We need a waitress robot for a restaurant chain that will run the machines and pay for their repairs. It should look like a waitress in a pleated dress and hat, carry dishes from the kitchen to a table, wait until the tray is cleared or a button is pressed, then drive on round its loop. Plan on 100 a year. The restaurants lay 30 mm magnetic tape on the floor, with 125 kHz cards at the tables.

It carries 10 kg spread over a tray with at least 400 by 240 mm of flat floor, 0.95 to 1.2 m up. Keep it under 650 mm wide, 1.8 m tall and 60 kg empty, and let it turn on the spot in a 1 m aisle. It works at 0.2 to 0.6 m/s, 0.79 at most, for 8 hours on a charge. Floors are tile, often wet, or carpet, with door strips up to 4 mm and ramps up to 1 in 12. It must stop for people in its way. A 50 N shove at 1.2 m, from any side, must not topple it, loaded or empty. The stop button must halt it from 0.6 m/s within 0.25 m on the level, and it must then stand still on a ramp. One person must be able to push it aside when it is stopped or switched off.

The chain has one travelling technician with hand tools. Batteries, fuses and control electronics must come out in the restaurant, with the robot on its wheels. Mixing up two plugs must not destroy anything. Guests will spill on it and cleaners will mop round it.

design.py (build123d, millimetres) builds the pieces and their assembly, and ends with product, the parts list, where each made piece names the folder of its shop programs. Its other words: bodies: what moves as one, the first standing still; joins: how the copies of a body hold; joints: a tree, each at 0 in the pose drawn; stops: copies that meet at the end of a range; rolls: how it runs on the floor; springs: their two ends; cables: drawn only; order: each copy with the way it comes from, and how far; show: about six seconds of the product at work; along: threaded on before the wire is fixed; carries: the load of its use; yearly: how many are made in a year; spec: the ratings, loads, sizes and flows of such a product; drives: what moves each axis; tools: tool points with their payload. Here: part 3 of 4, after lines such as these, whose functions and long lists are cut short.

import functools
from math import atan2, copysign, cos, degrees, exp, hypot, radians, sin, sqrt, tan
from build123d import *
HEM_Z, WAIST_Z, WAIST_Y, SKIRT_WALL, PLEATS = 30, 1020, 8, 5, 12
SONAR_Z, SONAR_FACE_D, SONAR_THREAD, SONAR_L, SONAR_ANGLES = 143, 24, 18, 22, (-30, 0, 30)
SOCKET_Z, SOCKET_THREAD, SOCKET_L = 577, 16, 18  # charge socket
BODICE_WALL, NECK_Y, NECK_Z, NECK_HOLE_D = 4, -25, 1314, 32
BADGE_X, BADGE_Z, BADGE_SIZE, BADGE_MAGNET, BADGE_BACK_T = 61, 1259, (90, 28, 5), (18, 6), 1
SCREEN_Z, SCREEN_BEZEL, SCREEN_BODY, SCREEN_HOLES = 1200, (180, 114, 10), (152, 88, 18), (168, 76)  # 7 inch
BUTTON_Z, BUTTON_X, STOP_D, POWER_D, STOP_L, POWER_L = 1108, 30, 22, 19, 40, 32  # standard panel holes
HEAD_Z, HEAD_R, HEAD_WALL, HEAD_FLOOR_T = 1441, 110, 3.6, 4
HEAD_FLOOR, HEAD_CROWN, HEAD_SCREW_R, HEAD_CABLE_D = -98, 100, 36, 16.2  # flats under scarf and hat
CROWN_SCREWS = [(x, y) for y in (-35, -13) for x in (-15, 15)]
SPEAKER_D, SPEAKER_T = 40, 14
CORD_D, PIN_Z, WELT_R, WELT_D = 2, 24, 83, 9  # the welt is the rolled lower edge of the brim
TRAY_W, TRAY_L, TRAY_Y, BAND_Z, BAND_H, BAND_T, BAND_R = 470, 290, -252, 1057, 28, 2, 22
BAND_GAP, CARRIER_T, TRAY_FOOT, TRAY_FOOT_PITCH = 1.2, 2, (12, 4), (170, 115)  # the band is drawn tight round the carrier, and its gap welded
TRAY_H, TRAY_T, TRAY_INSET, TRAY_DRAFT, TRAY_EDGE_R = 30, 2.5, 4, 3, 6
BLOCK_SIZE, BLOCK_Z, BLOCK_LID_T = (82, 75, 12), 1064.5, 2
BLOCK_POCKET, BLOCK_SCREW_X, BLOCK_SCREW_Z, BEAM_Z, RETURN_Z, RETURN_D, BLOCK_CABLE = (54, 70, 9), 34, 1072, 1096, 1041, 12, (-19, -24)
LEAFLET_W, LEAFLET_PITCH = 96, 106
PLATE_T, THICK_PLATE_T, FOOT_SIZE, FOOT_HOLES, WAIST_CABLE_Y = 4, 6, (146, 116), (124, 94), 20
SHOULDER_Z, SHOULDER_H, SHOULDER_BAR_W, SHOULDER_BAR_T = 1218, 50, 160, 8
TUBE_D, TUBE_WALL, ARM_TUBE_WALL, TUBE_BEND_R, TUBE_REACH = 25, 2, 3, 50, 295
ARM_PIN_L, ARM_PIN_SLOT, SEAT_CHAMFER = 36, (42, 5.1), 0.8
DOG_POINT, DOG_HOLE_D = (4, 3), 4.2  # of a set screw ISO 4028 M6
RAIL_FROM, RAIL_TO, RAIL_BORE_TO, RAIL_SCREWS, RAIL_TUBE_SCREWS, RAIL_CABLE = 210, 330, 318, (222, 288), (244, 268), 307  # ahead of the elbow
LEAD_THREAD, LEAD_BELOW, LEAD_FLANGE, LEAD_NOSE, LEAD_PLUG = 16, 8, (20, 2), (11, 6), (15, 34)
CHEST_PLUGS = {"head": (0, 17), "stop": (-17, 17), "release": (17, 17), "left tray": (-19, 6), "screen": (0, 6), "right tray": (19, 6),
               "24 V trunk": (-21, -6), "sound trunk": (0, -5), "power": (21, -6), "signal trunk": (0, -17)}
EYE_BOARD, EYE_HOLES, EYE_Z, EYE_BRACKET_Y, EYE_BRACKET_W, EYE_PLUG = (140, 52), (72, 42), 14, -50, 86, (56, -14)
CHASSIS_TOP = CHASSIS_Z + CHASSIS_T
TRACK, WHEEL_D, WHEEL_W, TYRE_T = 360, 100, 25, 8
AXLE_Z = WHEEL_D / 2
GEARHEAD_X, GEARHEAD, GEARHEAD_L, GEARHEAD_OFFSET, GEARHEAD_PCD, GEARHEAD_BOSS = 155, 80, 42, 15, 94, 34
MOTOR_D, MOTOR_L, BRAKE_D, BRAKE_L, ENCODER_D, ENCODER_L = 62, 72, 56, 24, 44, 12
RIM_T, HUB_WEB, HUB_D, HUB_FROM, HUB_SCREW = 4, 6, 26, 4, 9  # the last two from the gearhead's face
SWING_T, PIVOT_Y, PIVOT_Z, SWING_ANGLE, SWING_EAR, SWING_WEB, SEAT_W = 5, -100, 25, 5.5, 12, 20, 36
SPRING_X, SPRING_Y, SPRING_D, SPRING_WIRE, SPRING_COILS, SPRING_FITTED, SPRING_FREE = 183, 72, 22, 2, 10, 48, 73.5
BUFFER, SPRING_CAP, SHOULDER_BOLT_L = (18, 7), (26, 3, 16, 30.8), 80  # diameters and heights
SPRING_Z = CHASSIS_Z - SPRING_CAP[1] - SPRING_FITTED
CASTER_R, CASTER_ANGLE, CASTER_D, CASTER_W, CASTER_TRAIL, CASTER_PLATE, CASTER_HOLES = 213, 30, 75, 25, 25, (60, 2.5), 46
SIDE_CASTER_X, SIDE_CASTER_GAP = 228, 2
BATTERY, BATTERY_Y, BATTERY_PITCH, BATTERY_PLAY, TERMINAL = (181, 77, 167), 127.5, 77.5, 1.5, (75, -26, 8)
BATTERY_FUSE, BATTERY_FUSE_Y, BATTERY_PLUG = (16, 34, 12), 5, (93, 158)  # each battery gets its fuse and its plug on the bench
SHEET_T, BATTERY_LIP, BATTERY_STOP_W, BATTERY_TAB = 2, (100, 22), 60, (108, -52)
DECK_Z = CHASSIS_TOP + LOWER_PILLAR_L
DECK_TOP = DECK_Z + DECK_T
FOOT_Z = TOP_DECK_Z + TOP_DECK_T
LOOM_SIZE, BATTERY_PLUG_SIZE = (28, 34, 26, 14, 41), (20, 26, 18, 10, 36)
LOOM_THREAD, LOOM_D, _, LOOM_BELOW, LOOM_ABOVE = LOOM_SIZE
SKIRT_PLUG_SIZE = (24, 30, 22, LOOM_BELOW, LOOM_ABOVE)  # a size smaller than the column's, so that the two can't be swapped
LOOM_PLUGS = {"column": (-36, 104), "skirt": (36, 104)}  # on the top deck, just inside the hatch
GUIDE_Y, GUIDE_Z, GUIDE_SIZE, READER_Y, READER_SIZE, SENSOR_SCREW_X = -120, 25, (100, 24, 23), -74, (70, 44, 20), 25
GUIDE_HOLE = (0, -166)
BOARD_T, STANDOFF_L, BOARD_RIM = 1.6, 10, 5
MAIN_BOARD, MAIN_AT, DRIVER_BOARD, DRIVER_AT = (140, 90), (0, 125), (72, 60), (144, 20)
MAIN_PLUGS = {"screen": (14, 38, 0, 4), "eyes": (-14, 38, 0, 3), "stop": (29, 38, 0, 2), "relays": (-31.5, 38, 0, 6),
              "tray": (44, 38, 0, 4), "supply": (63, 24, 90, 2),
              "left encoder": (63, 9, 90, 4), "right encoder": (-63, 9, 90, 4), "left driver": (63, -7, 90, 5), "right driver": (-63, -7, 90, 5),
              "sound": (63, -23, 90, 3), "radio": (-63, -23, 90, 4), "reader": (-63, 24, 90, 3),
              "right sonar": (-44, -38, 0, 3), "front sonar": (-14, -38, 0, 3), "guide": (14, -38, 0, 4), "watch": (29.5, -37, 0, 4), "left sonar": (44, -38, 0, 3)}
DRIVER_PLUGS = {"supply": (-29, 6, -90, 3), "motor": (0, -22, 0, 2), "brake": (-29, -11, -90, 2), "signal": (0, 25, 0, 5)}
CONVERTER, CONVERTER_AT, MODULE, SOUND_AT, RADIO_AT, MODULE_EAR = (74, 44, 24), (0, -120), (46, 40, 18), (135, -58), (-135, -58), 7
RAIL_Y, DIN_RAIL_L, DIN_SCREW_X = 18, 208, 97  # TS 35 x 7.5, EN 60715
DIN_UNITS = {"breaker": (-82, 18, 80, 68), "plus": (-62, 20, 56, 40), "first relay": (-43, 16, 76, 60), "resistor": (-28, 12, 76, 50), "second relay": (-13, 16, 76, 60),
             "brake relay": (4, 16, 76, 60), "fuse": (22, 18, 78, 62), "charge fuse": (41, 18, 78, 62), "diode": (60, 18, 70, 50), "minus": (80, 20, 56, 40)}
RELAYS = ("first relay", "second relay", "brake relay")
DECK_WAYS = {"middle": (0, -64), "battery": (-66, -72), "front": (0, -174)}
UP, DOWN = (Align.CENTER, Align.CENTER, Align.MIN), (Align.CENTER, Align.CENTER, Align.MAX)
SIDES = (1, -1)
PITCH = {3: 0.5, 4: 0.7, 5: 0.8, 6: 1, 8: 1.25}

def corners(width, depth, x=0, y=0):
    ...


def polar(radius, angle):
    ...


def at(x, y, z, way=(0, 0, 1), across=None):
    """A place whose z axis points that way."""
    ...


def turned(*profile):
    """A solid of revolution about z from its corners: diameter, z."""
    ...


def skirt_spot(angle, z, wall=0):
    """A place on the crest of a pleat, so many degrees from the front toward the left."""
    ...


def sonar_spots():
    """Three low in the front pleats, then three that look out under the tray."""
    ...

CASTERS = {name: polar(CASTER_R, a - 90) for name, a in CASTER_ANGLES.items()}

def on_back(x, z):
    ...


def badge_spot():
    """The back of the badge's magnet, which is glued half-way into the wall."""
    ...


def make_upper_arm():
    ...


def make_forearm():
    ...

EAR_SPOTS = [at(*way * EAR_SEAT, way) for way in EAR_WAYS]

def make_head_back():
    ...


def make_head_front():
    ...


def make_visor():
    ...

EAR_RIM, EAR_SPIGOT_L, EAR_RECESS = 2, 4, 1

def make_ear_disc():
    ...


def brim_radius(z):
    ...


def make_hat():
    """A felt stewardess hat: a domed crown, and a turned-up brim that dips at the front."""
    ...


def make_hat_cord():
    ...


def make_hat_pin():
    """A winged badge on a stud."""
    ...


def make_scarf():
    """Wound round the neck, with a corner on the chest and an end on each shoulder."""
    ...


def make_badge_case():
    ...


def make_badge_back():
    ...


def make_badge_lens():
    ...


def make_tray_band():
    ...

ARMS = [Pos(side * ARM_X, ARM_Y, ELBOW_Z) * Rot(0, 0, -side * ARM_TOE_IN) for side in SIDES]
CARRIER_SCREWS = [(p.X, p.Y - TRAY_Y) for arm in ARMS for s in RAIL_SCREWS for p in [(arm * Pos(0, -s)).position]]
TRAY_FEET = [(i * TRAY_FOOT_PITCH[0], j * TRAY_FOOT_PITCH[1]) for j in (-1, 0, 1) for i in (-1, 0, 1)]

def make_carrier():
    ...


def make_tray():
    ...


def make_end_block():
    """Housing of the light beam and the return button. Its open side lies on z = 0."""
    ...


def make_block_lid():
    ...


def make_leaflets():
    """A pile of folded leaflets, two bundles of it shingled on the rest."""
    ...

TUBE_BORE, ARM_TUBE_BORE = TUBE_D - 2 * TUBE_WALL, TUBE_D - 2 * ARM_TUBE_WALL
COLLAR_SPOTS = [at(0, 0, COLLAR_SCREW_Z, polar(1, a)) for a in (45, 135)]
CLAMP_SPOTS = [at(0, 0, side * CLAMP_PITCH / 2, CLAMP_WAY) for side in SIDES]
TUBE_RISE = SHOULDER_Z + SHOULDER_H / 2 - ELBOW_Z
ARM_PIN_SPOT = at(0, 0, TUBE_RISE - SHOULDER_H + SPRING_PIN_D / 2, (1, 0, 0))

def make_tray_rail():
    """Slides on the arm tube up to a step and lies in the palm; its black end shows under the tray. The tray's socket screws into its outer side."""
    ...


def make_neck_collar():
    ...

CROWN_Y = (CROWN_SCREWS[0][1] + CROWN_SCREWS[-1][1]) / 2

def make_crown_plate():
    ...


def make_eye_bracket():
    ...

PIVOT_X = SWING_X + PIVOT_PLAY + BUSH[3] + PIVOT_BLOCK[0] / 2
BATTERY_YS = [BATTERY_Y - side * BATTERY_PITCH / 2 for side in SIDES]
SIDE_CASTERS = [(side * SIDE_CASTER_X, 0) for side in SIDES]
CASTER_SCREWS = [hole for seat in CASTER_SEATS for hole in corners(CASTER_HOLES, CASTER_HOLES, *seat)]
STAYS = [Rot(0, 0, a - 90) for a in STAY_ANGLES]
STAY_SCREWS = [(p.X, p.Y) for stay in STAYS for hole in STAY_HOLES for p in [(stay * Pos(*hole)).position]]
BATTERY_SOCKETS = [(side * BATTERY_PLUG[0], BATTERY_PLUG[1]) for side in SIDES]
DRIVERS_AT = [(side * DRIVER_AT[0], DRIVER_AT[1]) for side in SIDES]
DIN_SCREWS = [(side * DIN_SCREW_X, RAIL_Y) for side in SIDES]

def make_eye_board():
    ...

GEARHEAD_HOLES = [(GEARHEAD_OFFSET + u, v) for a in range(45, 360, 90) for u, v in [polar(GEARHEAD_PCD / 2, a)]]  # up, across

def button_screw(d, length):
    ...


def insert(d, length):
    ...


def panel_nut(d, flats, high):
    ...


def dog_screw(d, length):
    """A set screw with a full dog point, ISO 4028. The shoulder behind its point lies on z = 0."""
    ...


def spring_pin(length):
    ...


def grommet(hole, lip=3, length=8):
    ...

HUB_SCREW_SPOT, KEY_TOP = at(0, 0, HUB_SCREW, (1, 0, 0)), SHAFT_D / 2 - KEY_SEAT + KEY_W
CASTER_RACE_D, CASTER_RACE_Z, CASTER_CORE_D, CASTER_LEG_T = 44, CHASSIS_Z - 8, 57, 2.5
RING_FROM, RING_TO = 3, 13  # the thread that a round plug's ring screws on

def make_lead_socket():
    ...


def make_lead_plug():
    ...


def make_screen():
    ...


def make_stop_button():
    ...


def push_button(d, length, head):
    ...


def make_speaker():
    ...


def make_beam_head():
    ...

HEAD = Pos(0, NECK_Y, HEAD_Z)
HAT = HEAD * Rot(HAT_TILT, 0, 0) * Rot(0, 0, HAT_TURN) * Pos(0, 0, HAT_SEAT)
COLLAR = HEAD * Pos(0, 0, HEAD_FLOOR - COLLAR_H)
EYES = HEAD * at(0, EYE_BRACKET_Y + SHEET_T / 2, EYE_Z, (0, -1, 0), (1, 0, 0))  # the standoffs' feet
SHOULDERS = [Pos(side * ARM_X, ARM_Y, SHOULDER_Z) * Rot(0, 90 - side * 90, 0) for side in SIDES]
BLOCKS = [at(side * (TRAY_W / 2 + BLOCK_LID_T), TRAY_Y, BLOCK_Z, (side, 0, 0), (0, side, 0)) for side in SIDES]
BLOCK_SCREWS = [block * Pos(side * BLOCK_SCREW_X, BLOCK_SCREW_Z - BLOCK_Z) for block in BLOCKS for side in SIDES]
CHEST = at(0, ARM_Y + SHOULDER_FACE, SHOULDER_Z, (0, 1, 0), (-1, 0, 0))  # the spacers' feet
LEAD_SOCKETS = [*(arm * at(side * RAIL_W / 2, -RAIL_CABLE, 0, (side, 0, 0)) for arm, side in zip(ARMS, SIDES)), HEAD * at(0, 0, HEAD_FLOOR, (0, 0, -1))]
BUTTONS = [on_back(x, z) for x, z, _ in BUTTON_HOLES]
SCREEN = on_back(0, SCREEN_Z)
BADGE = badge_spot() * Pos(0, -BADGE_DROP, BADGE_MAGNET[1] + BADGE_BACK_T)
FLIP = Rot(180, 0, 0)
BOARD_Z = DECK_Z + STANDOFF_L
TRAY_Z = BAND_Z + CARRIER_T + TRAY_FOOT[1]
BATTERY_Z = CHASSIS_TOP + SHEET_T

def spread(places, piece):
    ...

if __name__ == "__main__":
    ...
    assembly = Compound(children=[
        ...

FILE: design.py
        *spread([arm * ARM_PIN_SPOT for arm in ARMS], spring_pin(ARM_PIN_L)),  # Arm pin
        *spread([arm * Pos(0, 0, TUBE_RISE) for arm in ARMS], grommet(ARM_TUBE_BORE, 1.5)),  # Tube grommet
        Pos(0, NECK_Y, WAIST_Z) * FLIP * grommet(TUBE_BORE, 1.5),  # Spine grommet-1
        *spread(ARMS, make_upper_arm()),  # Upper arm
        *spread(ARMS, make_forearm()),  # Forearm
        *spread(ARMS, make_tray_rail()),  # Tray rail
        *spread([arm * Pos(0, -s, TUBE_D / 2) for arm in ARMS for s in RAIL_TUBE_SCREWS], dog_screw(6, 12)),  # Rail set screw
        *spread(LEAD_SOCKETS, make_lead_socket()),  # Lead socket
        *spread(LEAD_SOCKETS, make_lead_plug()),  # Lead plug
        HEAD * Pos(0, 0, HEAD_FLOOR + HEAD_FLOOR_T) * panel_nut(LEAD_THREAD, 19, 3),  # Lead socket nut-1
        Pos(0, TRAY_Y, BAND_Z) * make_carrier(),  # Carrier-1
        Pos(0, TRAY_Y, BAND_Z) * make_tray_band(),  # Tray band-1
        *spread([Pos(x, y + TRAY_Y, BAND_Z + CARRIER_T) for x, y in CARRIER_SCREWS], button_screw(6, 12)),  # Carrier screw
        *spread([Pos(x, y + TRAY_Y, BAND_Z + CARRIER_T) * FLIP for x, y in TRAY_FEET], turned((0, -TRAY_FOOT[1]), (TRAY_FOOT[0] - 1.9, -TRAY_FOOT[1]), (TRAY_FOOT[0], 0), (0, 0))),  # Tray pad
        *spread(BLOCKS, make_end_block()),  # End block
        *spread([block * Pos(0, 0, -BLOCK_LID_T) for block in BLOCKS], make_block_lid()),  # Block lid
        *spread([place * FLIP for place in BLOCK_SCREWS] + [on_back(x, z) for x, z in corners(*SCREEN_HOLES, y=SCREEN_Z)], insert(3, 4)),  # Insert M3
        *spread([place * Pos(0, 0, -BLOCK_LID_T - BAND_T) * FLIP for place in BLOCK_SCREWS], button_screw(3, 8)),  # Block screw
        BLOCKS[0] * Pos(0, BEAM_Z - BLOCK_Z, BLOCK_POCKET[2]) * make_beam_head(),  # Beam receiver-1
        BLOCKS[1] * Pos(0, BEAM_Z - BLOCK_Z, BLOCK_POCKET[2]) * make_beam_head(),  # Beam emitter-1
        *spread([block * Pos(0, RETURN_Z - BLOCK_Z, BLOCK_SIZE[2]) for block in BLOCKS], push_button(RETURN_D, 10, 16)),  # Return button
        *spread([block * Pos(0, RETURN_Z - BLOCK_Z, BLOCK_POCKET[2]) * FLIP for block in BLOCKS], panel_nut(RETURN_D, 14, 2)),  # Return button nut
        Pos(0, TRAY_Y, TRAY_Z) * make_tray(),  # Tray-1
        *spread([Pos((k - 1.5) * LEAFLET_PITCH, TRAY_Y, TRAY_Z + TRAY_T) for k in range(4)], make_leaflets()),  # Leaflets
        SCREEN * make_screen(),  # Screen-1
        SCREEN * Pos(0, 0, SCREEN_BEZEL[2] - 1.5) * Box(*SCREEN_BODY[:2], 1),  # Screen glass-1
        *spread([SCREEN * Pos(x, y, SCREEN_BEZEL[2]) for x, y in corners(*SCREEN_HOLES)], button_screw(3, 16)),  # Screen screw
        BUTTONS[0] * make_stop_button(),  # Stop button-1
        BUTTONS[0] * Pos(0, 0, -BODICE_WALL) * FLIP * panel_nut(STOP_D, 27, 5),  # Stop button nut-1
        BUTTONS[1] * push_button(POWER_D, POWER_L, 23),  # Power button-1
        BUTTONS[1] * Pos(0, 0, -BODICE_WALL) * FLIP * panel_nut(POWER_D, 22, 3),  # Power button nut-1
        BUTTONS[2] * push_button(POWER_D, POWER_L, 23),  # Release button-1
        BUTTONS[2] * Pos(0, 0, -BODICE_WALL) * FLIP * panel_nut(POWER_D, 22, 3),  # Release button nut-1
        badge_spot() * Cylinder(BADGE_MAGNET[0] / 2, BADGE_MAGNET[1], align=UP),  # Badge magnet-1
        BADGE * Pos(0, 0, -BADGE_BACK_T) * make_badge_back(),  # Badge back-1
        BADGE * make_badge_case(),  # Badge-1
        BADGE * Pos(0, 0, BADGE_SIZE[2] - 1.5) * make_badge_lens(),  # Badge lens-1
        COLLAR * make_neck_collar(),  # Neck collar-1
        *spread([COLLAR * spot * Pos(0, 0, TUBE_D / 2) for spot in COLLAR_SPOTS], dog_screw(6, 10)),  # Neck set screw
        HEAD * make_head_back(),  # Head back-1
        HEAD * make_head_front(),  # Head front-1
        HEAD * make_visor(),  # Visor-1
        *spread([HEAD * spot for spot in EAR_SPOTS], make_ear_disc()),  # Ear disc
        *spread([HEAD * spot * Pos(0, 0, EAR_RECESS) for spot in EAR_SPOTS], make_speaker()),  # Speaker
        HEAD * make_eye_bracket(),  # Eye bracket-1
        EYES * Pos(0, 0, STANDOFF_L) * make_eye_board(),  # Eye board-1
        *spread([HEAD * Pos(side * HEAD_SCREW_R, 0, HEAD_FLOOR - PLATE_T) * FLIP for side in SIDES], button_screw(4, 12)),  # Eye bracket screw
        *spread([HEAD * Pos(0, side * HEAD_SCREW_R, HEAD_FLOOR - PLATE_T) * FLIP for side in SIDES] + [HEAD * Pos(x, y, HEAD_CROWN + SHEET_T) for x, y in CROWN_SCREWS], button_screw(4, 8)),  # Head screw
        HEAD * Pos(0, CROWN_Y, HEAD_CROWN) * make_crown_plate(),  # Crown plate-1
        HAT * make_hat(),  # Hat-1
        HAT * make_hat_cord(),  # Hat cord-1
        HAT * at(0, -brim_radius(PIN_Z - 8) - CORD_D, PIN_Z, (0, -1, 0), (1, 0, 0)) * make_hat_pin(),  # Hat pin-1
        Location() * make_scarf(),  # Scarf-1
    ])


# ================================================================ wiring
def cable(d, colour, *way, start="frame"):
    """A cable along the corners of its way, each rounded. Its first two points lie on the body named."""
    way = [Vector(p) for p in way]
    legs = [b - a for a, b in zip(way, way[1:])]
    points = [(way[0], legs[0])]
    for k, (a, b) in enumerate(zip(legs, legs[1:])):
        reach = min(6 * d * max(tan(radians(a.get_angle(b) / 2)), 0.3), a.length / (2 if k else 1), b.length / (2 if k < len(legs) - 2 else 1))
        points += [(way[k + 1] - a.normalized() * reach, a), (way[k + 1] + b.normalized() * reach, b)]
    points.append((way[-1], legs[-1]))
    points = [p for p, before in zip(points, [None, *points]) if not before or (p[0] - before[0]).length > 0.5]
    return {"d": d, "finish": f"{colour} rubber",
            "through": [[start if k < 2 else "frame", [round(v, 2) for v in p], [round(v, 3) for v in heading.normalized()]] for k, (p, heading) in enumerate(points)]}


def twin(d, *way):
    """A red and a black lead side by side."""
    way = [Vector(p) for p in way]
    legs = [(b - a).normalized() for a, b in zip(way, way[1:])]
    aside, steps = Vector(1, 0.3, 0.2), []
    for before, after in zip([legs[0], *legs], [*legs, legs[-1]]):
        heading = (before + after).normalized()
        aside = (aside - heading * aside.dot(heading)).normalized()
        steps.append(aside * (0.55 * d))
    return [cable(d, colour, *(p + step * side for p, step in zip(way, steps))) for side, colour in zip(SIDES, ("red", "black"))]


def over(start, height, end):
    """Up from one point, across so high over the middle deck, and down or up to the other."""
    return [start, (*start[:2], DECK_TOP + height), (*end[:2], DECK_TOP + height), end]


PLUG_Z = BOARD_Z + BOARD_T + 1


def main_plug(name):
    return MAIN_AT[0] + MAIN_PLUGS[name][0], MAIN_AT[1] + MAIN_PLUGS[name][1], PLUG_Z


def driver_plug(k, name, pole=0):
    return DRIVERS_AT[k][0] + DRIVER_PLUGS[name][0], DRIVERS_AT[k][1] + DRIVER_PLUGS[name][1] + 4 * pole, PLUG_Z


def spot(place, *point):
    return tuple((place * Pos(*point)).position)


def to_chest(name, out, rise=50):
    """The last corners of a way that comes from below, so far off the chest board, and turns into one of its sockets."""
    x, y = CHEST_PLUGS[name]
    return [spot(CHEST, x, y - rise, STANDOFF_L + out), spot(CHEST, x, y, STANDOFF_L + out), spot(CHEST, x, y, STANDOFF_L + BOARD_T + 1)]


def din_end(name, end, across=0, out=0, tier=0):
    """A terminal in the front (-1) or rear (1) face of a unit on the rail, or a point so far before it. A relay has three tiers of them."""
    return DIN_UNITS[name][0] + across, RAIL_Y + end * (DIN_UNITS[name][2] / 2 + out), DECK_TOP + 22 + 11 * tier


def din_top(name, y, across=0):
    return DIN_UNITS[name][0] + across, RAIL_Y + y, DECK_TOP + DIN_UNITS[name][3]


def module_top(size, place, x, y):
    return place[0] + x, place[1] + y, DECK_TOP + size[2]


def in_way(name, x, y, z):
    return DECK_WAYS[name][0] + x, DECK_WAYS[name][1] + y, z


def battery_pole(k, side, z):
    """A point over or under the plus (1) or minus (-1) contact of a battery's plug."""
    return BATTERY_SOCKETS[k][0] + 4 * side, BATTERY_SOCKETS[k][1], DECK_TOP + z


def pole(plug, angle, z):
    """A point over or under a contact of a loom plug; without an angle, the middle one."""
    x, y = polar(0 if angle is None else 8.5, angle or 0)
    return LOOM_PLUGS[plug][0] + x, LOOM_PLUGS[plug][1] + y, FOOT_Z + z


def to_column(start, height, angle):
    """Across the deck to the column's socket."""
    return over(start, height, pole("column", angle, -LOOM_BELOW))


def up_column(angle, x, y, name, out):
    """From the column's plug between the uprights, through the waist at x, y, to the chest board."""
    return [pole("column", angle, LOOM_ABOVE), pole("column", angle, LOOM_ABOVE + 40), (x, 70, FOOT_Z + 140), (x, y, FOOT_Z + 220), (x, y, WAIST_Z + 35), *to_chest(name, out)]


def from_skirt(way, rise, angle, height, end):
    """Two ways: to the skirt's plug, arriving so high over it, and from its socket across the deck."""
    return [[*way, pole("skirt", angle, LOOM_ABOVE + rise), pole("skirt", angle, LOOM_ABOVE)], over(pole("skirt", angle, -LOOM_BELOW), height, end)]


def cables_on(d, colour, ways):
    return [cable(d, colour, *way) for way in ways]


def battery_wiring():
    """Each battery has its fuse at the plus terminal and two leads to a plug. The series link lies between the two sockets, under the deck."""
    lead_z, below, above, under = BATTERY_Z + BATTERY[2] + TERMINAL[2] / 2, -BATTERY_PLUG_SIZE[3], BATTERY_PLUG_SIZE[4], DECK_Z - DECK_TOP - 24
    cables = []
    for k, y in enumerate(BATTERY_YS):
        post, fuse = y + TERMINAL[1] + 6, [y + BATTERY_FUSE_Y - way * BATTERY_FUSE[1] / 2 for way in SIDES]
        cables.append(cable(4, "red", (TERMINAL[0], post, lead_z), (TERMINAL[0], fuse[0], lead_z)))
        for side, colour, start in ((1, "red", fuse[1]), (-1, "black", post)):
            x, rise = side * TERMINAL[0], side * (TERMINAL[0] - 24 + 24 * k)
            past_the_rear_one = [] if k else [(x, fuse[1] + 5, lead_z), (rise, fuse[1] + 21, lead_z)]
            plug = battery_pole(k, side, above)
            cables.append(cable(4, colour, (x, start, lead_z), *past_the_rear_one, (rise, 200, lead_z), (rise, 192, DECK_TOP + 20), (rise, 176, DECK_TOP + 69 + 6 * k), (*plug[:2], DECK_TOP + 69 + 6 * k), plug))
    forward = lambda k, side, y: [battery_pole(k, side, below), battery_pole(k, side, under), (battery_pole(k, side, 0)[0], y, DECK_TOP + under)]
    to_deck = lambda x, z: [in_way("battery", x, 0, DECK_TOP + under), in_way("battery", x, 0, z)]
    return cables + [
        cable(4, "red", *forward(0, 1, 15), *reversed(forward(1, -1, 15))),
        cable(4, "red", *forward(1, 1, -20), *to_deck(-4, DECK_TOP + 22), din_end("breaker", -1, out=16), din_end("breaker", -1)),
        cable(4, "black", *forward(0, -1, -30), *to_deck(4, DECK_TOP + 54), (66, -50, DECK_TOP + 60), (*din_top("minus", -20, -4)[:2], DECK_TOP + 60), din_top("minus", -20, -4)),
    ]


def base_wiring():
    converter = lambda x, y: module_top(CONVERTER, CONVERTER_AT, x, y)
    # from a terminal in the face of a unit on the rail, across the deck to another point
    from_face = lambda name, end, across, height, to, tier=0: [din_end(name, end, across, 0, tier), *over(din_end(name, end, across, 14, tier), height, to)]
    # a loop between two terminals on one side of the rail: unit and across of each
    link = lambda end, tier, a, b, out=14: [din_end(a[0], end, a[1], 0, tier), din_end(a[0], end, a[1], out, tier), din_end(b[0], end, b[1], out, tier), din_end(b[0], end, b[1], 0, tier)]
    under_deck = DECK_Z - 40
    cables = [
        cable(3, "red", *from_face("breaker", 1, 0, 60, din_top("plus", 20, -4))),
        cable(3, "red", *from_face("first relay", -1, 0, 66, din_top("plus", -20, 4))),
        cable(3, "red", *link(1, -1, ("first relay", -4), ("second relay", 0), 19)),
        cable(2, "red", *link(1, -1, ("first relay", 3), ("resistor", 0), 9)), cable(2, "red", *link(-1, -1, ("resistor", 0), ("second relay", 0))),
        cable(2, "red", *from_face("second relay", -1, 0, 72, main_plug("watch"), 1)),  # the processor reads the drives' rail
        cable(3, "red", *from_face("fuse", -1, 0, 78, din_top("plus", -20, -4))),
        cable(3, "red", *from_face("charge fuse", 1, 0, 80, din_top("plus", 0))),
        cable(3, "red", *link(-1, 0, ("diode", 0), ("charge fuse", 0), 16)),
        cable(2, "red", *link(1, -1, ("fuse", 0), ("brake relay", 0))),  # to the brakes' make contact
        cable(2, "orange", *from_face("brake relay", 1, 6, 104, pole("column", 270, -LOOM_BELOW))),  # their break contact, to the release button
        *(lead for name in RELAYS for lead in twin(1.5, *from_face(name, 1, -2, 54, main_plug("relays"), 1))),
        cable(2.5, "red", *from_face("fuse", 1, 0, 90, pole("column", 90, -LOOM_BELOW))),  # to the power and release buttons
        cable(2.5, "red", *to_column(converter(-20, 0), 94, 135)),  # and back from the power button
        cable(3, "black", *over(din_top("minus", -20, 4), 66, converter(28, 12))),
        cable(2.5, "green", *over(din_top("minus", 7, 4), 58, (*DIN_SCREWS[0], DECK_TOP + 3))),  # ties the frame to the minus pole
        *twin(2, *over(converter(28, -12), 84, main_plug("supply"))),
        cable(2.5, "red", *over(converter(-28, 0), 86, main_plug("watch"))),
        cable(4, "black", (0, GUIDE_Y - GUIDE_SIZE[1] / 2, 38), (*GUIDE_HOLE, 38), (*GUIDE_HOLE, CHASSIS_TOP + 76), in_way("front", 0, 0, under_deck),
              *over(in_way("front", 0, 0, DECK_TOP), 100, main_plug("guide"))[1:]),
        cable(4, "black", (0, READER_Y + READER_SIZE[1] / 2, 38), (0, -32, 38), (0, -32, CHASSIS_TOP + 56), in_way("middle", 0, 0, under_deck),
              *over(in_way("middle", 0, 0, DECK_TOP), 90, main_plug("reader"))[1:]),
        cable(4, "grey", *over(module_top(MODULE, SOUND_AT, -12, -10), 70, main_plug("sound"))),
        cable(4, "grey", *over(module_top(MODULE, RADIO_AT, 12, -10), 82, main_plug("radio"))),
        cable(4, "black", *to_column(main_plug("screen"), 68, None)), cable(4, "black", *to_column(main_plug("tray"), 76, 0)),
        cable(4, "grey", *to_column(main_plug("eyes"), 64, 180)), *twin(1.8, *to_column(main_plug("stop"), 82, 45)),
    ]
    for k, (side, name) in enumerate(zip(SIDES, ("left", "right"))):
        tail, axis_z = GEARHEAD_X - GEARHEAD_L - MOTOR_L, AXLE_Z + GEARHEAD_OFFSET
        cables += [
            cable(3, "red", *from_face("second relay", -1, 4 * side, 86, driver_plug(k, "supply", 1))),
            cable(3, "black", *over(din_top("minus", -7, 4 * side), 58 + 34 * k, driver_plug(k, "supply"))),
            cable(2, "orange", *from_face("brake relay", -1, 3 * side, 82, driver_plug(k, "supply", -1))),
            cable(5, "grey", *over(driver_plug(k, "signal"), 48, main_plug(f"{name} driver"))),
            *twin(1.5, *to_column(module_top(MODULE, SOUND_AT, 6 - 6 * side, 10), 92 + 5 * k, 270 + 45 * side)),
        ]
        # motor, brake and encoder: each lead leaves the top of its case, and has slack for the suspension
        for d, colour, x, case, way, height, end in ((6, "black", tail + 16, MOTOR_D, (8, 0), 46, driver_plug(k, "motor")), (4, "black", tail - BRAKE_L / 2, BRAKE_D, (4, -8), 38, driver_plug(k, "brake")),
                                                     (4, "grey", tail - BRAKE_L - ENCODER_L / 2, ENCODER_D, (4, 8), 96, main_plug(f"{name} encoder"))):
            hole = (side * way[0], way[1])
            past_the_rail = [] if height > 80 else [(side * 104, -32, DECK_TOP + height)]
            up, across, down = over(in_way("middle", *hole, DECK_TOP), height, end)[1:]
            cables.append(cable(d, colour, (side * x, 0, axis_z + case / 2), (side * x, 0, CHASSIS_TOP + 40), (side * (x + 15), -45, CHASSIS_TOP + 100), in_way("middle", *hole, under_deck - 4),
                                up, *past_the_rail, across, down, start=f"{name} swing"))
    return cables


def skirt_wiring():
    socket, cables, clear = skirt_spot(180, SOCKET_Z), [], FOOT_Z + 70
    for d, colour, pin, angle, height, end, *last in ((3, "red", (3.5, 2), 300, 84, din_end("diode", 1, out=16), din_end("diode", 1)), (3, "black", (-3.5, 2), 0, 90, din_top("minus", 20, -4)),
                                                      (2.5, "blue", (0, -4), None, 78, main_plug("watch"))):
        outside, inside = from_skirt([spot(socket, *pin, -SOCKET_L), spot(socket, *pin, -SOCKET_L - 30)], 50, angle, height, end)
        cables += cables_on(d, colour, [outside, inside + last])
    for angle, name, past, contact in zip(SONAR_ANGLES, ("right sonar", "front sonar", "left sonar"), (54, 60, 66), (180, 240, 90)):
        sonar = skirt_spot(angle, SONAR_Z)
        up_the_pleat = [spot(sonar, 0, 0, -SONAR_L), spot(sonar, 0, 0, -SONAR_L - 30), *((*polar(r, angle - 90), z) for r, z in ((218, 215), (211, DECK_Z), (162, clear)))]
        cables += cables_on(4, "black", from_skirt([*up_the_pleat, (past, -50, clear), (past, 60, clear)], 31, contact, 60, main_plug(name)))
    for place, past, contact in zip(sonar_spots()[3:], (54, 60, 66), (210, 270, 330)):  # in the plug, each joins the poles of the sonar below it
        cables.append(cable(4, "black", spot(place, 0, 0, -SONAR_L), spot(place, 0, 0, -SONAR_L - 20), (past, -52, clear + 150), (past, 60, clear + 8),
                            pole("skirt", contact, LOOM_ABOVE + 39), pole("skirt", contact, LOOM_ABOVE)))
    return cables

def figure_wiring():
    """Made and tried on the bench: the trunk, the spine's lead, each arm's lead, the head and the end blocks. Their small plugs pass the grommets."""
    neck, under_waist = LEAD_SOCKETS[2], WAIST_Z - 45
    from_button = lambda button, length, name: [spot(button, 0, 0, -length), spot(button, 0, 0, -length - 16), *to_chest(name, 20)]
    cables = [
        cable(6.5, "black", *up_column(0, -7, WAIST_CABLE_Y + 1, "signal trunk", 24)), cable(6, "grey", *up_column(180, 7, WAIST_CABLE_Y + 1, "sound trunk", 32)),
        *twin(2.5, *up_column(90, 0, WAIST_CABLE_Y + 9, "24 V trunk", 28)), cable(2, "orange", *up_column(270, 0, WAIST_CABLE_Y + 1, "24 V trunk", 22)),
        *twin(1.8, *from_button(BUTTONS[0], STOP_L, "stop")), *twin(2.5, *from_button(BUTTONS[1], POWER_L, "power")), *twin(1.8, *from_button(BUTTONS[2], POWER_L, "release")),
        cable(4, "black", spot(SCREEN, 40, -20, -SCREEN_BODY[2]), spot(SCREEN, 40, -20, -SCREEN_BODY[2] - 16), spot(SCREEN, 36, -75, -SCREEN_BODY[2] - 16), *to_chest("screen", 38, 95)),
        # the loop under the waist lets the neck's plug be drawn out of the neck tube
        cable(6, "grey", spot(neck, 0, 0, LEAD_PLUG[1]), (0, NECK_Y, under_waist), (0, WAIST_CABLE_Y - 8, under_waist), (0, WAIST_CABLE_Y - 8, WAIST_Z + 35), *to_chest("head", 46)),
        cable(4, "grey", spot(HEAD, 0, -3, HEAD_FLOOR + LEAD_BELOW), spot(HEAD, 0, -3, -60), spot(HEAD, EYE_PLUG[0], -4, EYE_Z + EYE_PLUG[1]), spot(EYES, *EYE_PLUG, STANDOFF_L - 1)),
    ]
    for k, (side, name) in enumerate(zip(SIDES, ("left", "right"))):
        arm, hand, block, entry = ARMS[k], LEAD_SOCKETS[k], BLOCKS[k], (side * BLOCK_CABLE[0], BLOCK_CABLE[1])
        elbow = [spot(arm, 0, u - TUBE_BEND_R, v + TUBE_BEND_R) for a in (-79, -56, -34, -11) for u, v in [polar(TUBE_BEND_R + 1, a)]]
        past_the_pin = [spot(arm, 0, y, TUBE_RISE - SHOULDER_H + z) for y, z in ((0, -60), (-6, -20), (-6, 15), (0, 40))]
        cables += [
            *twin(1.5, spot(HEAD, side * 3.5, 2.5, HEAD_FLOOR + LEAD_BELOW), spot(HEAD, side * 3.5, 2.5, -50), spot(HEAD * EAR_SPOTS[k], 0, 0, -45), spot(HEAD * EAR_SPOTS[k], 0, 0, EAR_RECESS - SPEAKER_T)),
            cable(4, "black", spot(hand, 0, 0, -LEAD_BELOW), spot(arm, -side * 2, -RAIL_CABLE, 0), spot(arm, 0, 30 - RAIL_CABLE, 0), *elbow, *past_the_pin, spot(arm, 0, 0, TUBE_RISE + 22),
                  (side * 70, 30, 1262), *to_chest(f"{name} tray", 26, -28)),
            cable(4, "black", spot(hand, 0, 0, LEAD_PLUG[1]), spot(hand, 0, 0, LEAD_PLUG[1] + 10), spot(block, *entry, -14), spot(block, *entry, 4)),
            *twin(1.2, spot(block, *entry, 4.5), spot(block, entry[0], 8, 4.5), spot(block, 0, 14, 4.5), spot(block, 0, BEAM_Z - BLOCK_Z - 7, 4.5)),
            *twin(1.2, spot(block, *entry, 4.5), spot(block, side * -RETURN_D / 2, RETURN_Z - BLOCK_Z, 4.5)),
        ]
    receiver_output = [spot(BLOCKS[0], x, y, 2.2) for x, y in (BLOCK_CABLE, (BLOCK_CABLE[0], 8), (0, 14), (0, BEAM_Z - BLOCK_Z - 7))]
    return cables + [cable(1.2, "white", *receiver_output)]


# ================================================================ the product
def copies(name, first, last=None):
    return [f"{name}-{k}" for k in range(first, (last or first) + 1)]


def of_side(k, name, each=1):
    """The copies on the left (0) or right (1) side."""
    return copies(name, k * each + 1, (k + 1) * each)


def put(names, way=(0, 0, 1), travel=40):
    return {"put": [names] if isinstance(names, str) else names, "from": [round(v, 4) for v in Vector(way)], "travel": travel}


def group(name, first, *steps):
    return {"group": name, "steps": [{"put": [first] if isinstance(first, str) else first}, *steps]}


def normal(place):
    return tuple(Plane(place).z_dir)


def made(material, finish, **more):
    return {"material": material, "finish": finish, **more}


def bought(name, finish=None, material=None, grams=None, **more):
    return {"bought": name, **{k: v for k, v in (("finish", finish), ("material", material), ("grams", grams)) if v is not None}, **more}


def thread(d, start, end, pitch=None, male=False):
    return {"male": male, "d": d, "pitch": pitch or PITCH[d], "from": list(start), "to": list(end)}


def round_threads(panel, _, collar, below, __):
    """The threads of a round socket, and of its plug."""
    return ([thread(panel, (0, 0, 0), (0, 0, -below), 1, True), thread(collar, (0, 0, RING_FROM), (0, 0, RING_TO), 1, True)], [thread(collar, (0, 0, RING_FROM + 1), (0, 0, RING_TO), 1)])


MAGENTA, WHITE, FRAME = "#b01e6e paint", "#f1eef0 paint", "dark grey paint"
STEEL, TURNED, ALUMINIUM, SHEET_ALUMINIUM = "mild steel S235", "free-cutting steel 11SMnPb30", "aluminium 6061-T6", "aluminium 5052-H32"
MOTOR = "DC gear motor 24 V 40 W 3000 rpm, 25:1, 80 mm flange, 200 N radial, with spring-applied brake 0.1 N m 5 W and Hall encoder"
WHEEL = "drive wheel 100 x 25, rubber on an aluminium hub, bore 10 with keyway"
CASTER = "swivel castor 75 x 25 with rubber tyre, 100 high, plate 60 x 60, 60 kg"
SIDE_CASTER = "fixed castor 75 x 25 with rubber tyre, 98 high, plate 60 x 60, 60 kg"
DISPLAY, NAME_TAG, HAT_NAME = "touch screen 7 inch 12 V 4 W, TTL serial", "LED name badge with its own cell", "stewardess hat with cord and pin"

PIECES = {
    "Skirt": made("PA6", MAGENTA), "Hatch": made("ABS", MAGENTA), "Bodice": made("PA6", MAGENTA),
    "Upper arm": made("PA6", WHITE), "Forearm": made("PA6", WHITE), "Head back": made("PA6", WHITE), "Head front": made("PA6", WHITE),
    "Visor": made("acrylic", "#101014 plastic"), "Ear disc": made("ABS", "#1c1c22 plastic"),
    "Tray": made("ABS", "black plastic"), "Tray band": made("stainless steel 304", "stainless steel"), "Carrier": made("stainless steel 304", "stainless steel"),
    "End block": made("ABS", "black plastic"), "Block lid": made("acetal (POM)", "black plastic"), "Tray rail": made(ALUMINIUM, "black paint"),
    "Chassis": made(STEEL, FRAME), "Middle deck": made(SHEET_ALUMINIUM, "aluminium"), "Top deck": made(STEEL, "zinc steel"),
    "Lower pillar": made(TURNED, "zinc steel"), "Upper pillar": made(TURNED, "zinc steel"),
    "Battery tray": made("galvanised steel DX51D", "zinc steel"), "Battery strap": made(STEEL, "zinc steel"),
    "Hem stay": made(STEEL, FRAME), "Sensor bracket": made(SHEET_ALUMINIUM, "aluminium"),
    "Left swing bracket": made(STEEL, "zinc steel"), "Right swing bracket": made(STEEL, "zinc steel"),
    "Pivot block": made(ALUMINIUM, "aluminium"), "Pivot pin": made("stainless steel 303", "stainless steel"),
    "Spring": made("spring steel", "blackened steel"), "Spring cap": made("acetal (POM)", "white plastic"),
    "Column foot": made(STEEL, FRAME), "Upright": made(STEEL, FRAME), "Column head": made(STEEL, FRAME), "Waist spacer": made(TURNED, "zinc steel"),
    "Waist plate": made(STEEL, FRAME), "Spine": made(STEEL, FRAME), "Shoulder bar": made(STEEL, FRAME), "Neck cap": made(STEEL, FRAME), "Neck tube": made(STEEL, FRAME),
    "Shoulder block": made(ALUMINIUM, "aluminium"), "Arm tube": made(STEEL, "zinc steel"),
    "Neck collar": made(ALUMINIUM, "aluminium"), "Crown plate": made(SHEET_ALUMINIUM, "aluminium"), "Eye bracket": made(SHEET_ALUMINIUM, "aluminium"),
    "Main board": made("FR4", "green plastic"), "Driver board": made("FR4", "green plastic"), "Eye board": made("FR4", "black plastic"), "Chest board": made("FR4", "green plastic"),
}
PIECES = {name: {"folder": name.lower().replace(" ", "_"), **words} for name, words in PIECES.items()}
PIECES |= {
    "Gearmotor": bought(MOTOR, "#3a3d42 paint", STEEL, 2150, threads=[thread(5, (*p, 0), (*p, -15)) for p in GEARHEAD_HOLES]),
    "Gearmotor shaft": bought(MOTOR, "steel", "steel C45", 35),
    "Wheel hub": bought(WHEEL, "aluminium", ALUMINIUM, 165, threads=[thread(5, (KEY_TOP, 0, HUB_SCREW), (HUB_D / 2, 0, HUB_SCREW))]), "Tyre": bought(WHEEL, "black rubber", "rubber NR", 65),
    "Caster plate": bought(CASTER, "zinc steel", STEEL, 100), "Caster fork": bought(CASTER, "zinc steel", STEEL, 100), "Side caster fork": bought(SIDE_CASTER, "zinc steel", STEEL, 140),
    **{f"{name} wheel": bought(unit, "grey plastic", "PP", 30) for name, unit in (("Caster", CASTER), ("Side caster", SIDE_CASTER))},
    **{f"{name} tyre": bought(unit, "grey rubber", "TPE", 45) for name, unit in (("Caster", CASTER), ("Side caster", SIDE_CASTER))},
    "Battery": bought("sealed lead-acid battery 12 V 22 Ah", "#26262a plastic", "ABS", 6200),
    "Guide sensor": bought("magnetic tape guide sensor 12 V, 8 points, output 0 to 5 V", "black plastic", "ABS", 150, threads=[thread(4, (s * SENSOR_SCREW_X, 0, 0), (s * SENSOR_SCREW_X, 0, -9)) for s in SIDES]),
    "Card reader": bought("RFID card reader 12 V 125 kHz, TTL serial", "grey plastic", "ABS", 70, threads=[thread(4, (s * SENSOR_SCREW_X, 0, 0), (s * SENSOR_SCREW_X, 0, -9)) for s in SIDES]),
    "Sonar": bought("ultrasonic sensor M18 12 V, NPN", "black plastic", "ABS", 15, threads=[thread(SONAR_THREAD, (0, 0, 0), (0, 0, -SONAR_L), 1, True)]),
    "Charge socket": bought("charge socket GX16, 3 poles, 7 A", "chrome", "zinc", 15, threads=[thread(SOCKET_THREAD, (0, 0, 0), (0, 0, -SOCKET_L), 1, True)]),
    "Sonar nut": bought("panel nut M18x1", "black plastic", "PA6", threads=[thread(SONAR_THREAD, (0, 0, 0), (0, 0, 4), 1)]),
    "Charge socket nut": bought("panel nut M16x1", "chrome", "brass C360", threads=[thread(SOCKET_THREAD, (0, 0, 0), (0, 0, 3), 1)]),
    "Socket cap": bought("dust cap for GX16", "black rubber", "rubber EPDM"),
    "Loom socket": bought("round panel socket M28, 24 poles, 5 A, keyed", "chrome", "zinc", 45, threads=round_threads(*LOOM_SIZE)[0]),
    "Loom plug": bought("round cable plug M26, 24 poles, 5 A, keyed, with cable clamp", "chrome", "zinc", 65, threads=round_threads(*LOOM_SIZE)[1]),
    "Skirt socket": bought("round panel socket M24, 12 poles, 5 A, keyed", "chrome", "zinc", 35, threads=round_threads(*SKIRT_PLUG_SIZE)[0]),
    "Skirt plug": bought("round cable plug M22, 12 poles, 5 A, keyed, with cable clamp", "chrome", "zinc", 50, threads=round_threads(*SKIRT_PLUG_SIZE)[1]),
    "Skirt socket nut": bought("panel nut M24x1", "chrome", "brass C360", threads=[thread(SKIRT_PLUG_SIZE[0], (0, 0, 0), (0, 0, 4), 1)]),
    "Battery socket": bought("round panel socket M20, 2 poles, 20 A, keyed", "black plastic", "PA6", 15, threads=round_threads(*BATTERY_PLUG_SIZE)[0]),
    "Battery plug": bought("round cable plug M18, 2 shrouded poles, 20 A, keyed, with cable clamp", "black plastic", "PA6", 20, threads=round_threads(*BATTERY_PLUG_SIZE)[1]),
    "Battery socket nut": bought("panel nut M20x1", "black plastic", "PA6", threads=[thread(BATTERY_PLUG_SIZE[0], (0, 0, 0), (0, 0, 4), 1)]),
    "Battery fuse": bought("self-adhesive in-line holder with blade fuse 15 A", "black plastic", "PA6", 12),
    "Lead socket": bought("push-pull panel socket M16, 8 poles, 2 A, keyed", "black plastic", "PA6", 6, threads=[thread(LEAD_THREAD, (0, 0, 0), (0, 0, -LEAD_BELOW), 1, True)]),
    "Lead plug": bought("push-pull cable plug, 8 poles, 2 A, keyed, with cable clamp", "black plastic", "PA6", 8),
    "Lead socket nut": bought("panel nut M16x1", "chrome", "brass C360", threads=[thread(LEAD_THREAD, (0, 0, 0), (0, 0, 3), 1)]),
    "Loom socket nut": bought("panel nut M28x1", "chrome", "brass C360", threads=[thread(LOOM_THREAD, (0, 0, 0), (0, 0, 4), 1)]),
    "Terminal cover": bought("battery terminal cover", "red rubber", "rubber EPDM"),
    **dict.fromkeys(("Battery pad", "Waist pad"), bought("self-adhesive foam pad 25 x 25 x 6", "black rubber", "foam")),
    "Converter": bought("DC-DC converter 24 V to 12 V 5 A, cuts off under 21 V", "aluminium", "aluminium A380", 130),
    "Sound module": bought("MP3 speech module 12 V, amplifier 2 x 3 W", "black plastic", "ABS", 45),
    "Radio": bought("radio modem 433 MHz 12 V with aerial", "blue plastic", "ABS", 50),
    "DIN rail": bought(f"DIN rail TS 35 x 7.5, {DIN_RAIL_L} long", "zinc steel", STEEL),
    "Fuse holder": bought("DIN fuse holder with fuse 10 x 38, 2 A", "white plastic", "PA6", 60),
    "Charge fuse holder": bought("DIN fuse holder with fuse 10 x 38, 4 A", "white plastic", "PA6", 60),
    "Charge diode": bought("DIN blocking diode module, Schottky 10 A 60 V", "green plastic", "PA6", 40),
    "Breaker": bought("DC circuit breaker 10 A, 1 pole", "white plastic", "PA6", 100),
    "Relay": bought("power relay, 1 changeover, 16 A at 30 V DC, coil 12 V, in DIN socket", "#d8892a plastic", "PA6", 60),
    "Precharge resistor": bought("DIN resistor module, wire-wound 68 ohm 15 W", "green plastic", "PA6", 35),
    "Terminal block": bought("DIN distribution terminal block 41 A, 6 ways", "grey plastic", "PA6", 40),
    "Screen": bought(DISPLAY, "black plastic", "ABS", 300), "Screen glass": bought(DISPLAY, "#1f3fa8 plastic", "glass", 35),
    "Stop button": bought("emergency stop switch 22 mm, latching, normally closed", "red plastic", "PA6", 45, threads=[thread(STOP_D, (0, 0, 0), (0, 0, -14), 1, True)]),
    "Stop button nut": bought("panel nut M22x1", "black plastic", "PA6", threads=[thread(STOP_D, (0, 0, 0), (0, 0, 5), 1)]),
    "Power button": bought("latching push switch 19 mm, 5 A", "stainless steel", "stainless steel 304", 25, threads=[thread(POWER_D, (0, 0, 0), (0, 0, -POWER_L), 1, True)]),
    "Release button": bought("momentary push switch 19 mm, 5 A", "stainless steel", "stainless steel 304", 25, threads=[thread(POWER_D, (0, 0, 0), (0, 0, -POWER_L), 1, True)]),
    **dict.fromkeys(("Power button nut", "Release button nut"), bought("panel nut M19x1", "chrome", "brass C360", threads=[thread(POWER_D, (0, 0, 0), (0, 0, 3), 1)])),
    "Return button": bought("momentary push switch 12 mm, short body", "stainless steel", "stainless steel 304", 6, threads=[thread(RETURN_D, (0, 0, 0), (0, 0, -10), 1, True)]),
    "Return button nut": bought("panel nut M12x1", "chrome", "brass C360", threads=[thread(RETURN_D, (0, 0, 0), (0, 0, 2), 1)]),
    "Beam emitter": bought("through-beam photoelectric sensor 12 V, emitter", "black plastic", "ABS", 3),
    "Beam receiver": bought("through-beam photoelectric sensor 12 V, receiver, NPN", "black plastic", "ABS", 3),
    "Speaker": bought("loudspeaker 40 mm 4 ohm 3 W", "black plastic", STEEL, 28),
    "Badge": bought(NAME_TAG, "#2a2226 plastic", "ABS", 22), "Badge lens": bought(NAME_TAG, "#6a1c1c plastic", "acrylic", 2),
    "Badge back": bought(NAME_TAG, "zinc steel", "steel DC01", 14),
    "Hat": bought(HAT_NAME, "#a8222e felt", "felt", 75), "Hat cord": bought(HAT_NAME, "#d9b65c plastic", "fabric", 2), "Hat pin": bought(HAT_NAME, "brass", "brass C260", 6),
    "Scarf": bought("neck scarf 50 x 50 cm", "#27305a fabric", "fabric", 25),
    "Leaflets": bought("pile of folded leaflets", "#eeeee6 plastic", "card", 300, prop=True),
    "Spring bolt": bought(f"shoulder screw ISO 7379 10 x {SHOULDER_BOLT_L}, M8", "blackened steel", "alloy steel 42CrMo4", threads=[thread(8, (0, 0, -SHOULDER_BOLT_L), (0, 0, -SHOULDER_BOLT_L - 13), male=True)]),
    "Buffer": bought("hollow rubber buffer 18 x 10, 7 high", "black rubber", "rubber NR"),
    "Grommet": bought("cable grommet for a hole of 32", "black rubber", "rubber EPDM"),
    "Pivot bush": bought("flanged plain bush 10 x 12 x 12", "bronze", "sintered bronze"),
    "Arm pin": bought("spring pin ISO 8752 5 x 36", "blackened steel", "spring steel"), "Shoulder pin": bought("spring pin ISO 8752 5 x 20", "blackened steel", "spring steel"),
    **{name: bought(f"set screw with dog point ISO 4028 M6 x {length}", "blackened steel", "alloy steel 42CrMo4", threads=[thread(6, (0, 0, length - DOG_POINT[1]), (0, 0, 0), male=True)])
       for name, length in (("Arm clamp screw", 12), ("Rail set screw", 12), ("Neck set screw", 10))},
    "Board spacer": bought("hexagon spacer M3 x 10, male and female", "brass", "brass C360", threads=[thread(3, (0, 0, 0), (0, 0, -6), male=True), thread(3, (0, 0, STANDOFF_L), (0, 0, STANDOFF_L - 8))]),
    "Small grommet": bought("cable grommet for a hole of 16", "black rubber", "rubber EPDM"),
    "Tube grommet": bought("cable grommet for a hole of 19", "black rubber", "rubber EPDM"), "Spine grommet": bought("cable grommet for a hole of 21", "black rubber", "rubber EPDM"),
    "Hatch washer": bought("rubber washer 4.3 x 9 x 1.5", "black rubber", "rubber EPDM"),
    "Pivot clip": bought("DIN6799 8", flexible=True),
}
PIECES |= {name: {"bought": size} for name, size in {
    "Standoff": "STANDOFF M3x10", "Clinch nut M4": "CLINCH M4", "Clinch nut M6": "CLINCH M6",
    "Insert M3": "INSERT M3x4", "Insert M4": "INSERT M4x4", "Badge magnet": "MAGNET 18x6", "Tray pad": "FOOT 12x4",
    "Pivot block screw": "ISO4762 M6x20", "Gearmotor screw": "ISO4762 M5x12", "Shoulder screw": "ISO4762 M8x22",
    "Pillar stud": "ROD M8x30", "Hub screw": "ISO4026 M5x6",
    "Caster screw": "ISO7380 M6x8", "Sensor screw": "ISO7380 M4x8", "Sensor bracket screw": "ISO7380 M5x8", "Strap screw": "ISO7380 M6x12",
    "Battery tray screw": "ISO7380 M6x8", "Stay screw": "ISO7380 M5x10", "Spring bolt nut": "ISO4032 M8",
    "Pillar screw": "ISO7380 M8x20", "Board screw": "ISO7380 M3x8", "Deck screw": "ISO7380 M4x8", "Column screw": "ISO7380 M6x12",
    "Hatch screw": "ISO7380 M4x10", "Waist screw": "ISO7380 M6x25", "Bodice screw": "ISO7380 M5x10", "Carrier screw": "ISO7380 M6x12", "Block screw": "ISO7380 M3x8",
    "Screen screw": "ISO7380 M3x16", "Eye bracket screw": "ISO7380 M4x12", "Head screw": "ISO7380 M4x8"}.items()}

BODIES, JOINTS, STOPS, SPRINGS, DRIVES, JOINS = {"frame": ["Chassis-1"]}, [], [], [], [], []
for k, (side, name) in enumerate(zip(SIDES, ("left", "right"))):
    n, bracket = k + 1, f"{name.title()} swing bracket-1"
    BODIES[f"{name} swing"] = [bracket, *(f"{piece}-{n}" for piece in ("Gearmotor", "Pivot pin", "Pivot clip")), *of_side(k, "Gearmotor screw", 4)]
    BODIES[f"{name} wheel"] = [f"{piece}-{n}" for piece in ("Gearmotor shaft", "Wheel hub", "Tyre", "Hub screw")]
    JOINTS += [
        {"name": f"{name} suspension", "type": "hinge", "on": "frame", "moves": f"{name} swing", "at": [side * PIVOT_X, PIVOT_Y, PIVOT_Z], "axis": [1, 0, 0], "range": [-SWING_ANGLE, SWING_ANGLE]},
        {"name": f"{name} drive", "type": "hinge", "on": f"{name} swing", "moves": f"{name} wheel", "at": [side * TRACK / 2, 0, AXLE_Z], "axis": [1, 0, 0]},
    ]
    BODIES[f"{name} side roller"] = [f"Side caster wheel-{n}", f"Side caster tyre-{n}"]
    JOINTS += [{"name": f"{name} side caster", "type": "hinge", "on": "frame", "moves": f"{name} side roller", "at": [*SIDE_CASTERS[k], CASTER_D / 2 + SIDE_CASTER_GAP], "axis": [1, 0, 0]}]
    STOPS += [{"joint": f"{name} suspension", "at": way * SWING_ANGLE, "between": [bracket, f"{piece}-{n}"]} for way, piece in zip(SIDES, ("Spring cap", "Buffer"))]
    SPRINGS += [{"copy": f"Spring-{n}", "from": [f"{name} swing", [side * SPRING_X, SPRING_Y, SPRING_Z]], "to": ["frame", [side * SPRING_X, SPRING_Y, SPRING_Z + SPRING_FITTED]]}]
    # 40 W at 3000 rpm is 0.127 N m at 2.4 A; times 25 at 73 % gives 2.3 N m. The driver limits the current to 4.4 A, which gives 4.2 N m, and the processor allows that for 2 s
    DRIVES += [{"joint": f"{name} drive", "by": [f"Gearmotor-{n}", f"Gearmotor shaft-{n}"], "rated": 2.25, "peak": 4.2, "speed": 720, "brake": True}]
    JOINS += [[copy, f"Pivot block-{n}", "press"] for copy in of_side(k, "Pivot bush", 2)]
    JOINS += [[copy, host, "press"] for copy in of_side(k, "Shoulder pin", 2) for host in ("Shoulder bar-1", f"Shoulder block-{n}")]
    JOINS += [[copy, f"End block-{n}", "press"] for copy in of_side(k, "Insert M3", 2)]
    JOINS += [[f"Buffer-{n}", f"Spring bolt-{n}", "press"], [f"Tube grommet-{n}", f"Arm tube-{n}", "press"], [f"Arm pin-{n}", f"Arm tube-{n}", "press"],
              *([copy, f"Battery-{n}", "press"] for copy in of_side(k, "Terminal cover", 2)), [f"Battery pad-{n}", "Battery strap-1", "glue"],
              [f"Battery fuse-{n}", f"Battery-{n}", "glue"], [f"Upper arm-{n}", f"Forearm-{n}", "glue"], [f"Forearm-{n}", f"Tray rail-{n}", "glue"],
              [f"Ear disc-{n}", "Head back-1", "glue"], [f"Speaker-{n}", f"Ear disc-{n}", "glue"], [("Beam receiver-1", "Beam emitter-1")[k], f"End block-{n}", "glue"]]
for n, (name, (x, y)) in enumerate(CASTERS.items(), 1):
    BODIES[f"{name} fork"], BODIES[f"{name} roller"] = [f"Caster fork-{n}"], [f"Caster wheel-{n}", f"Caster tyre-{n}"]
    JOINTS += [
        {"name": f"{name} swivel", "type": "hinge", "on": "frame", "moves": f"{name} fork", "at": [x, y, CASTER_RACE_Z], "axis": [0, 0, 1]},
        {"name": f"{name} caster", "type": "hinge", "on": f"{name} fork", "moves": f"{name} roller", "at": [x, y + CASTER_TRAIL, CASTER_D / 2], "axis": [1, 0, 0]},
    ]
BODIES["tray"] = ["Tray-1", *copies("Leaflets", 1, 4)]
JOINTS += [{"name": "tray lift", "type": "slide", "on": "frame", "moves": "tray", "at": [0, TRAY_Y, TRAY_Z], "axis": [0, 0, 1], "range": [0, 30], "loose": True}]
SWITCHGEAR = ["Breaker-1", "Terminal block-1", "Relay-1", "Precharge resistor-1", "Relay-2", "Relay-3", "Fuse holder-1", "Charge fuse holder-1", "Charge diode-1", "Terminal block-2"]
# The nylon shells are primed, and bonded with methacrylate
for how, host, guests in [
    ("weld", "Column foot-1", copies("Upright", 1, 4)), ("weld", "Column head-1", copies("Upright", 1, 4)),  # MIG
    ("weld", "Spine-1", ["Waist plate-1", "Shoulder bar-1", "Neck cap-1"]), ("weld", "Neck cap-1", ["Neck tube-1"]),  # MIG
    ("weld", "Carrier-1", ["Tray band-1"]),  # TIG, stitched from below
    ("press", "Middle deck-1", copies("Standoff", 1, 14) + copies("Clinch nut M4", 1, 8) + copies("Grommet", 1, 3)),
    ("press", "Eye bracket-1", copies("Standoff", 15, 18) + copies("Clinch nut M4", 9, 10)),
    ("press", "Top deck-1", copies("Clinch nut M6", 1, 4)), ("press", "Waist plate-1", ["Grommet-4", "Spine grommet-1"]), ("press", "Chassis-1", ["Small grommet-1"]),
    *(("press", f"Lead socket-{n}", [f"Lead plug-{n}"]) for n in (1, 2, 3)),
    ("press", "Charge socket-1", ["Socket cap-1"]), ("glue", "Column head-1", copies("Waist pad", 1, 4)),
    ("press", "Skirt-1", copies("Insert M4", 1, 4)), ("press", "Bodice-1", copies("Insert M3", 5, 8)),
    ("press", "Head front-1", ["Insert M4-5", "Insert M4-6", "Insert M4-10"]), ("press", "Head back-1", copies("Insert M4", 7, 9)),
    ("snap", "DIN rail-1", SWITCHGEAR),
    ("glue", "Carrier-1", copies("Tray pad", 1, len(TRAY_FEET))), ("glue", "Head front-1", ["Visor-1"]), ("glue", "Bodice-1", ["Badge magnet-1"]),
    ("glue", "Badge-1", ["Badge back-1", "Badge lens-1"]),
    ("magnet", "Badge magnet-1", ["Badge back-1"]),
    ("rests", "Head back-1", ["Hat-1"]), ("rests", "Head front-1", ["Hat-1"]),  # hook-and-loop pads also keep the hat on
    ("rests", "Battery tray-1", copies("Battery", 1, 2)),  # pressed down by the strap's pads, and fenced in on all sides
    ("rests", "Tray-1", copies("Leaflets", 1, 4)), ("rests", "Bodice-1", ["Scarf-1"]),
]:
    JOINS += [[guest, host, how] for guest in guests]

BELOW, FRONT, BACK = (0, 0, -1), (0, -1, 0), (0, 1, 0)


def drive_unit(k):
    n, out, inward = k + 1, (SIDES[k], 0, 0), (-SIDES[k], 0, 0)
    return [
        group(f"pivot {n}", f"Pivot block-{n}", put(f"Pivot bush-{2 * k + 1}", (1, 0, 0), 20), put(f"Pivot bush-{2 * k + 2}", (-1, 0, 0), 20)),
        group(f"drive unit {n}", f"{('Left', 'Right')[k]} swing bracket-1", put([f"Gearmotor-{n}", f"Gearmotor shaft-{n}"], inward, 100), put(of_side(k, "Gearmotor screw", 4), out, 50),
              put([f"Wheel hub-{n}", f"Tyre-{n}"], out, 50), put(f"Hub screw-{n}", travel=60), put(f"@pivot {n}"), put(f"Pivot pin-{n}", out, 80), put(f"Pivot clip-{n}", travel=30)),
        group(f"spring bolt {n}", f"Spring bolt-{n}", put(f"Buffer-{n}", travel=100)),
        put(f"Spring cap-{n}", BELOW), put(f"Spring-{n}", BELOW, 50), put(f"@drive unit {n}", BELOW, 110),
        # the spring bolt, standing free in the bracket's slot, clocks the pivot block before that is screwed tight
        put(f"@spring bolt {n}", BELOW, 100), put(f"Spring bolt nut-{n}", travel=15), put(of_side(k, "Pivot block screw", 2)),
    ]


def shoulder(k):
    side = SIDES[k]
    return {"put": [f"Shoulder block-{k + 1}"], "path": [[-side * 64, 0, 0], [0, 15, 0], [-side * 41, 0, 0], [0, 120, 0]]}


def arm(k):
    n, ahead = k + 1, normal(ARMS[k] * Rot(90, 0, 0))
    out = normal(LEAD_SOCKETS[k])
    return [group(f"rail {n}", f"Tray rail-{n}", put(f"Lead socket-{n}", out, 15)),
            group(f"arm {n}", f"Arm tube-{n}", put(f"Tube grommet-{n}", travel=15), put(f"Upper arm-{n}", travel=250), put(f"Forearm-{n}", ahead, 330),
                  put(f"@rail {n}", ahead, 100), put(of_side(k, "Rail set screw", 2), travel=20), put(f"Arm pin-{n}", out, 50)),
            put(f"@arm {n}", BELOW, 80), put(of_side(k, "Arm clamp screw", 2), normal(SHOULDERS[k] * CLAMP_SPOTS[0]), 190)]


def end_block(k):
    n, out, inward = k + 1, (SIDES[k], 0, 0), (-SIDES[k], 0, 0)
    return [group(f"end block {n}", f"End block-{n}", put(of_side(k, "Insert M3", 2), inward, 10), put(("Beam receiver-1", "Beam emitter-1")[k], inward, 15),
                  put(f"Return button-{n}", out, 15), put(f"Return button nut-{n}", inward, 12), put(f"Block lid-{n}", inward, 10)),
            put(f"@end block {n}", out, 20), put(of_side(k, "Block screw", 2), inward, 15)]


def through_skirt(unit, nut, place):
    return [put(unit, normal(place)), put(nut, normal(place * FLIP), 25)]


# Batteries, fuses, breaker and boards are served through the hatch, with the robot on its wheels. For work on the drives the figure lifts off the base:
# undo the two loom plugs and the four column screws, all in the hatch's opening; nothing is fastened at the hem.
# Stays, drives, castors and floor sensors go on while the chassis lies upside down.
# The trunk is tied to the column before the skirt goes on; the leads of spine and arms are drawn in on the bench, before the arms' pins and screws
ORDER = [
    {"put": ["Chassis-1"]}, put("Small grommet-1", travel=15),
    put(copies("Hem stay", 1, len(STAYS)), BELOW), put(copies("Stay screw", 1, len(STAY_SCREWS)), BELOW, 90),
    *drive_unit(0), *drive_unit(1),
    *(put([f"Caster {piece}-{n}" for piece in ("plate", "fork", "wheel", "tyre")], BELOW) for n in range(1, 5)),
    *(put([f"Side caster {piece}-{n}" for piece in ("fork", "wheel", "tyre")], BELOW, 100) for n in (1, 2)), put(copies("Caster screw", 1, len(CASTER_SCREWS)), BELOW, 110),
    group("floor sensors", "Sensor bracket-1", put(["Guide sensor-1", "Card reader-1"], BELOW), put(copies("Sensor screw", 1, 4))),
    put("@floor sensors", BELOW, 100), put(copies("Sensor bracket screw", 1, 4), BELOW, 90),
    put("Battery tray-1", travel=110), put(copies("Battery tray screw", 1, 2), travel=110),
    put(copies("Lower pillar", 1, 4), travel=190), put(copies("Pillar screw", 1, 4), BELOW), put(copies("Pillar stud", 1, 4)),
    group("switchgear", "DIN rail-1", *(put(copy, travel=15) for copy in SWITCHGEAR)),
    group("wired deck", "Middle deck-1", put(copies("Standoff", 1, 14), BELOW, 15), put(copies("Clinch nut M4", 1, 8), BELOW, 10), put(copies("Grommet", 1, 3), travel=15),
          put(copies("Battery socket", 1, 2)), put(copies("Battery socket nut", 1, 2), BELOW, 20),
          put(["Main board-1", *copies("Driver board", 1, 2)]), put(copies("Board screw", 1, 14)),
          put(["Converter-1", "Sound module-1", "Radio-1"]), put("@switchgear"), put(copies("Deck screw", 1, 8), travel=80)),
    put("@wired deck"), put(copies("Upper pillar", 1, 4), travel=90),
    group("top deck", "Top deck-1", put(copies("Clinch nut M6", 1, 4), BELOW, 10), put(["Loom socket-1", "Skirt socket-1"]), put(["Loom socket nut-1", "Skirt socket nut-1"], BELOW, 20)),
    put("@top deck"), put(copies("Pillar screw", 5, 8)),
    group("column", "Column foot-1", put(copies("Upright", 1, 4)), put("Column head-1")),
    put("@column"), put(copies("Column screw", 1, 4)), put(copies("Waist pad", 1, 4), travel=10), put("Loom plug-1"),
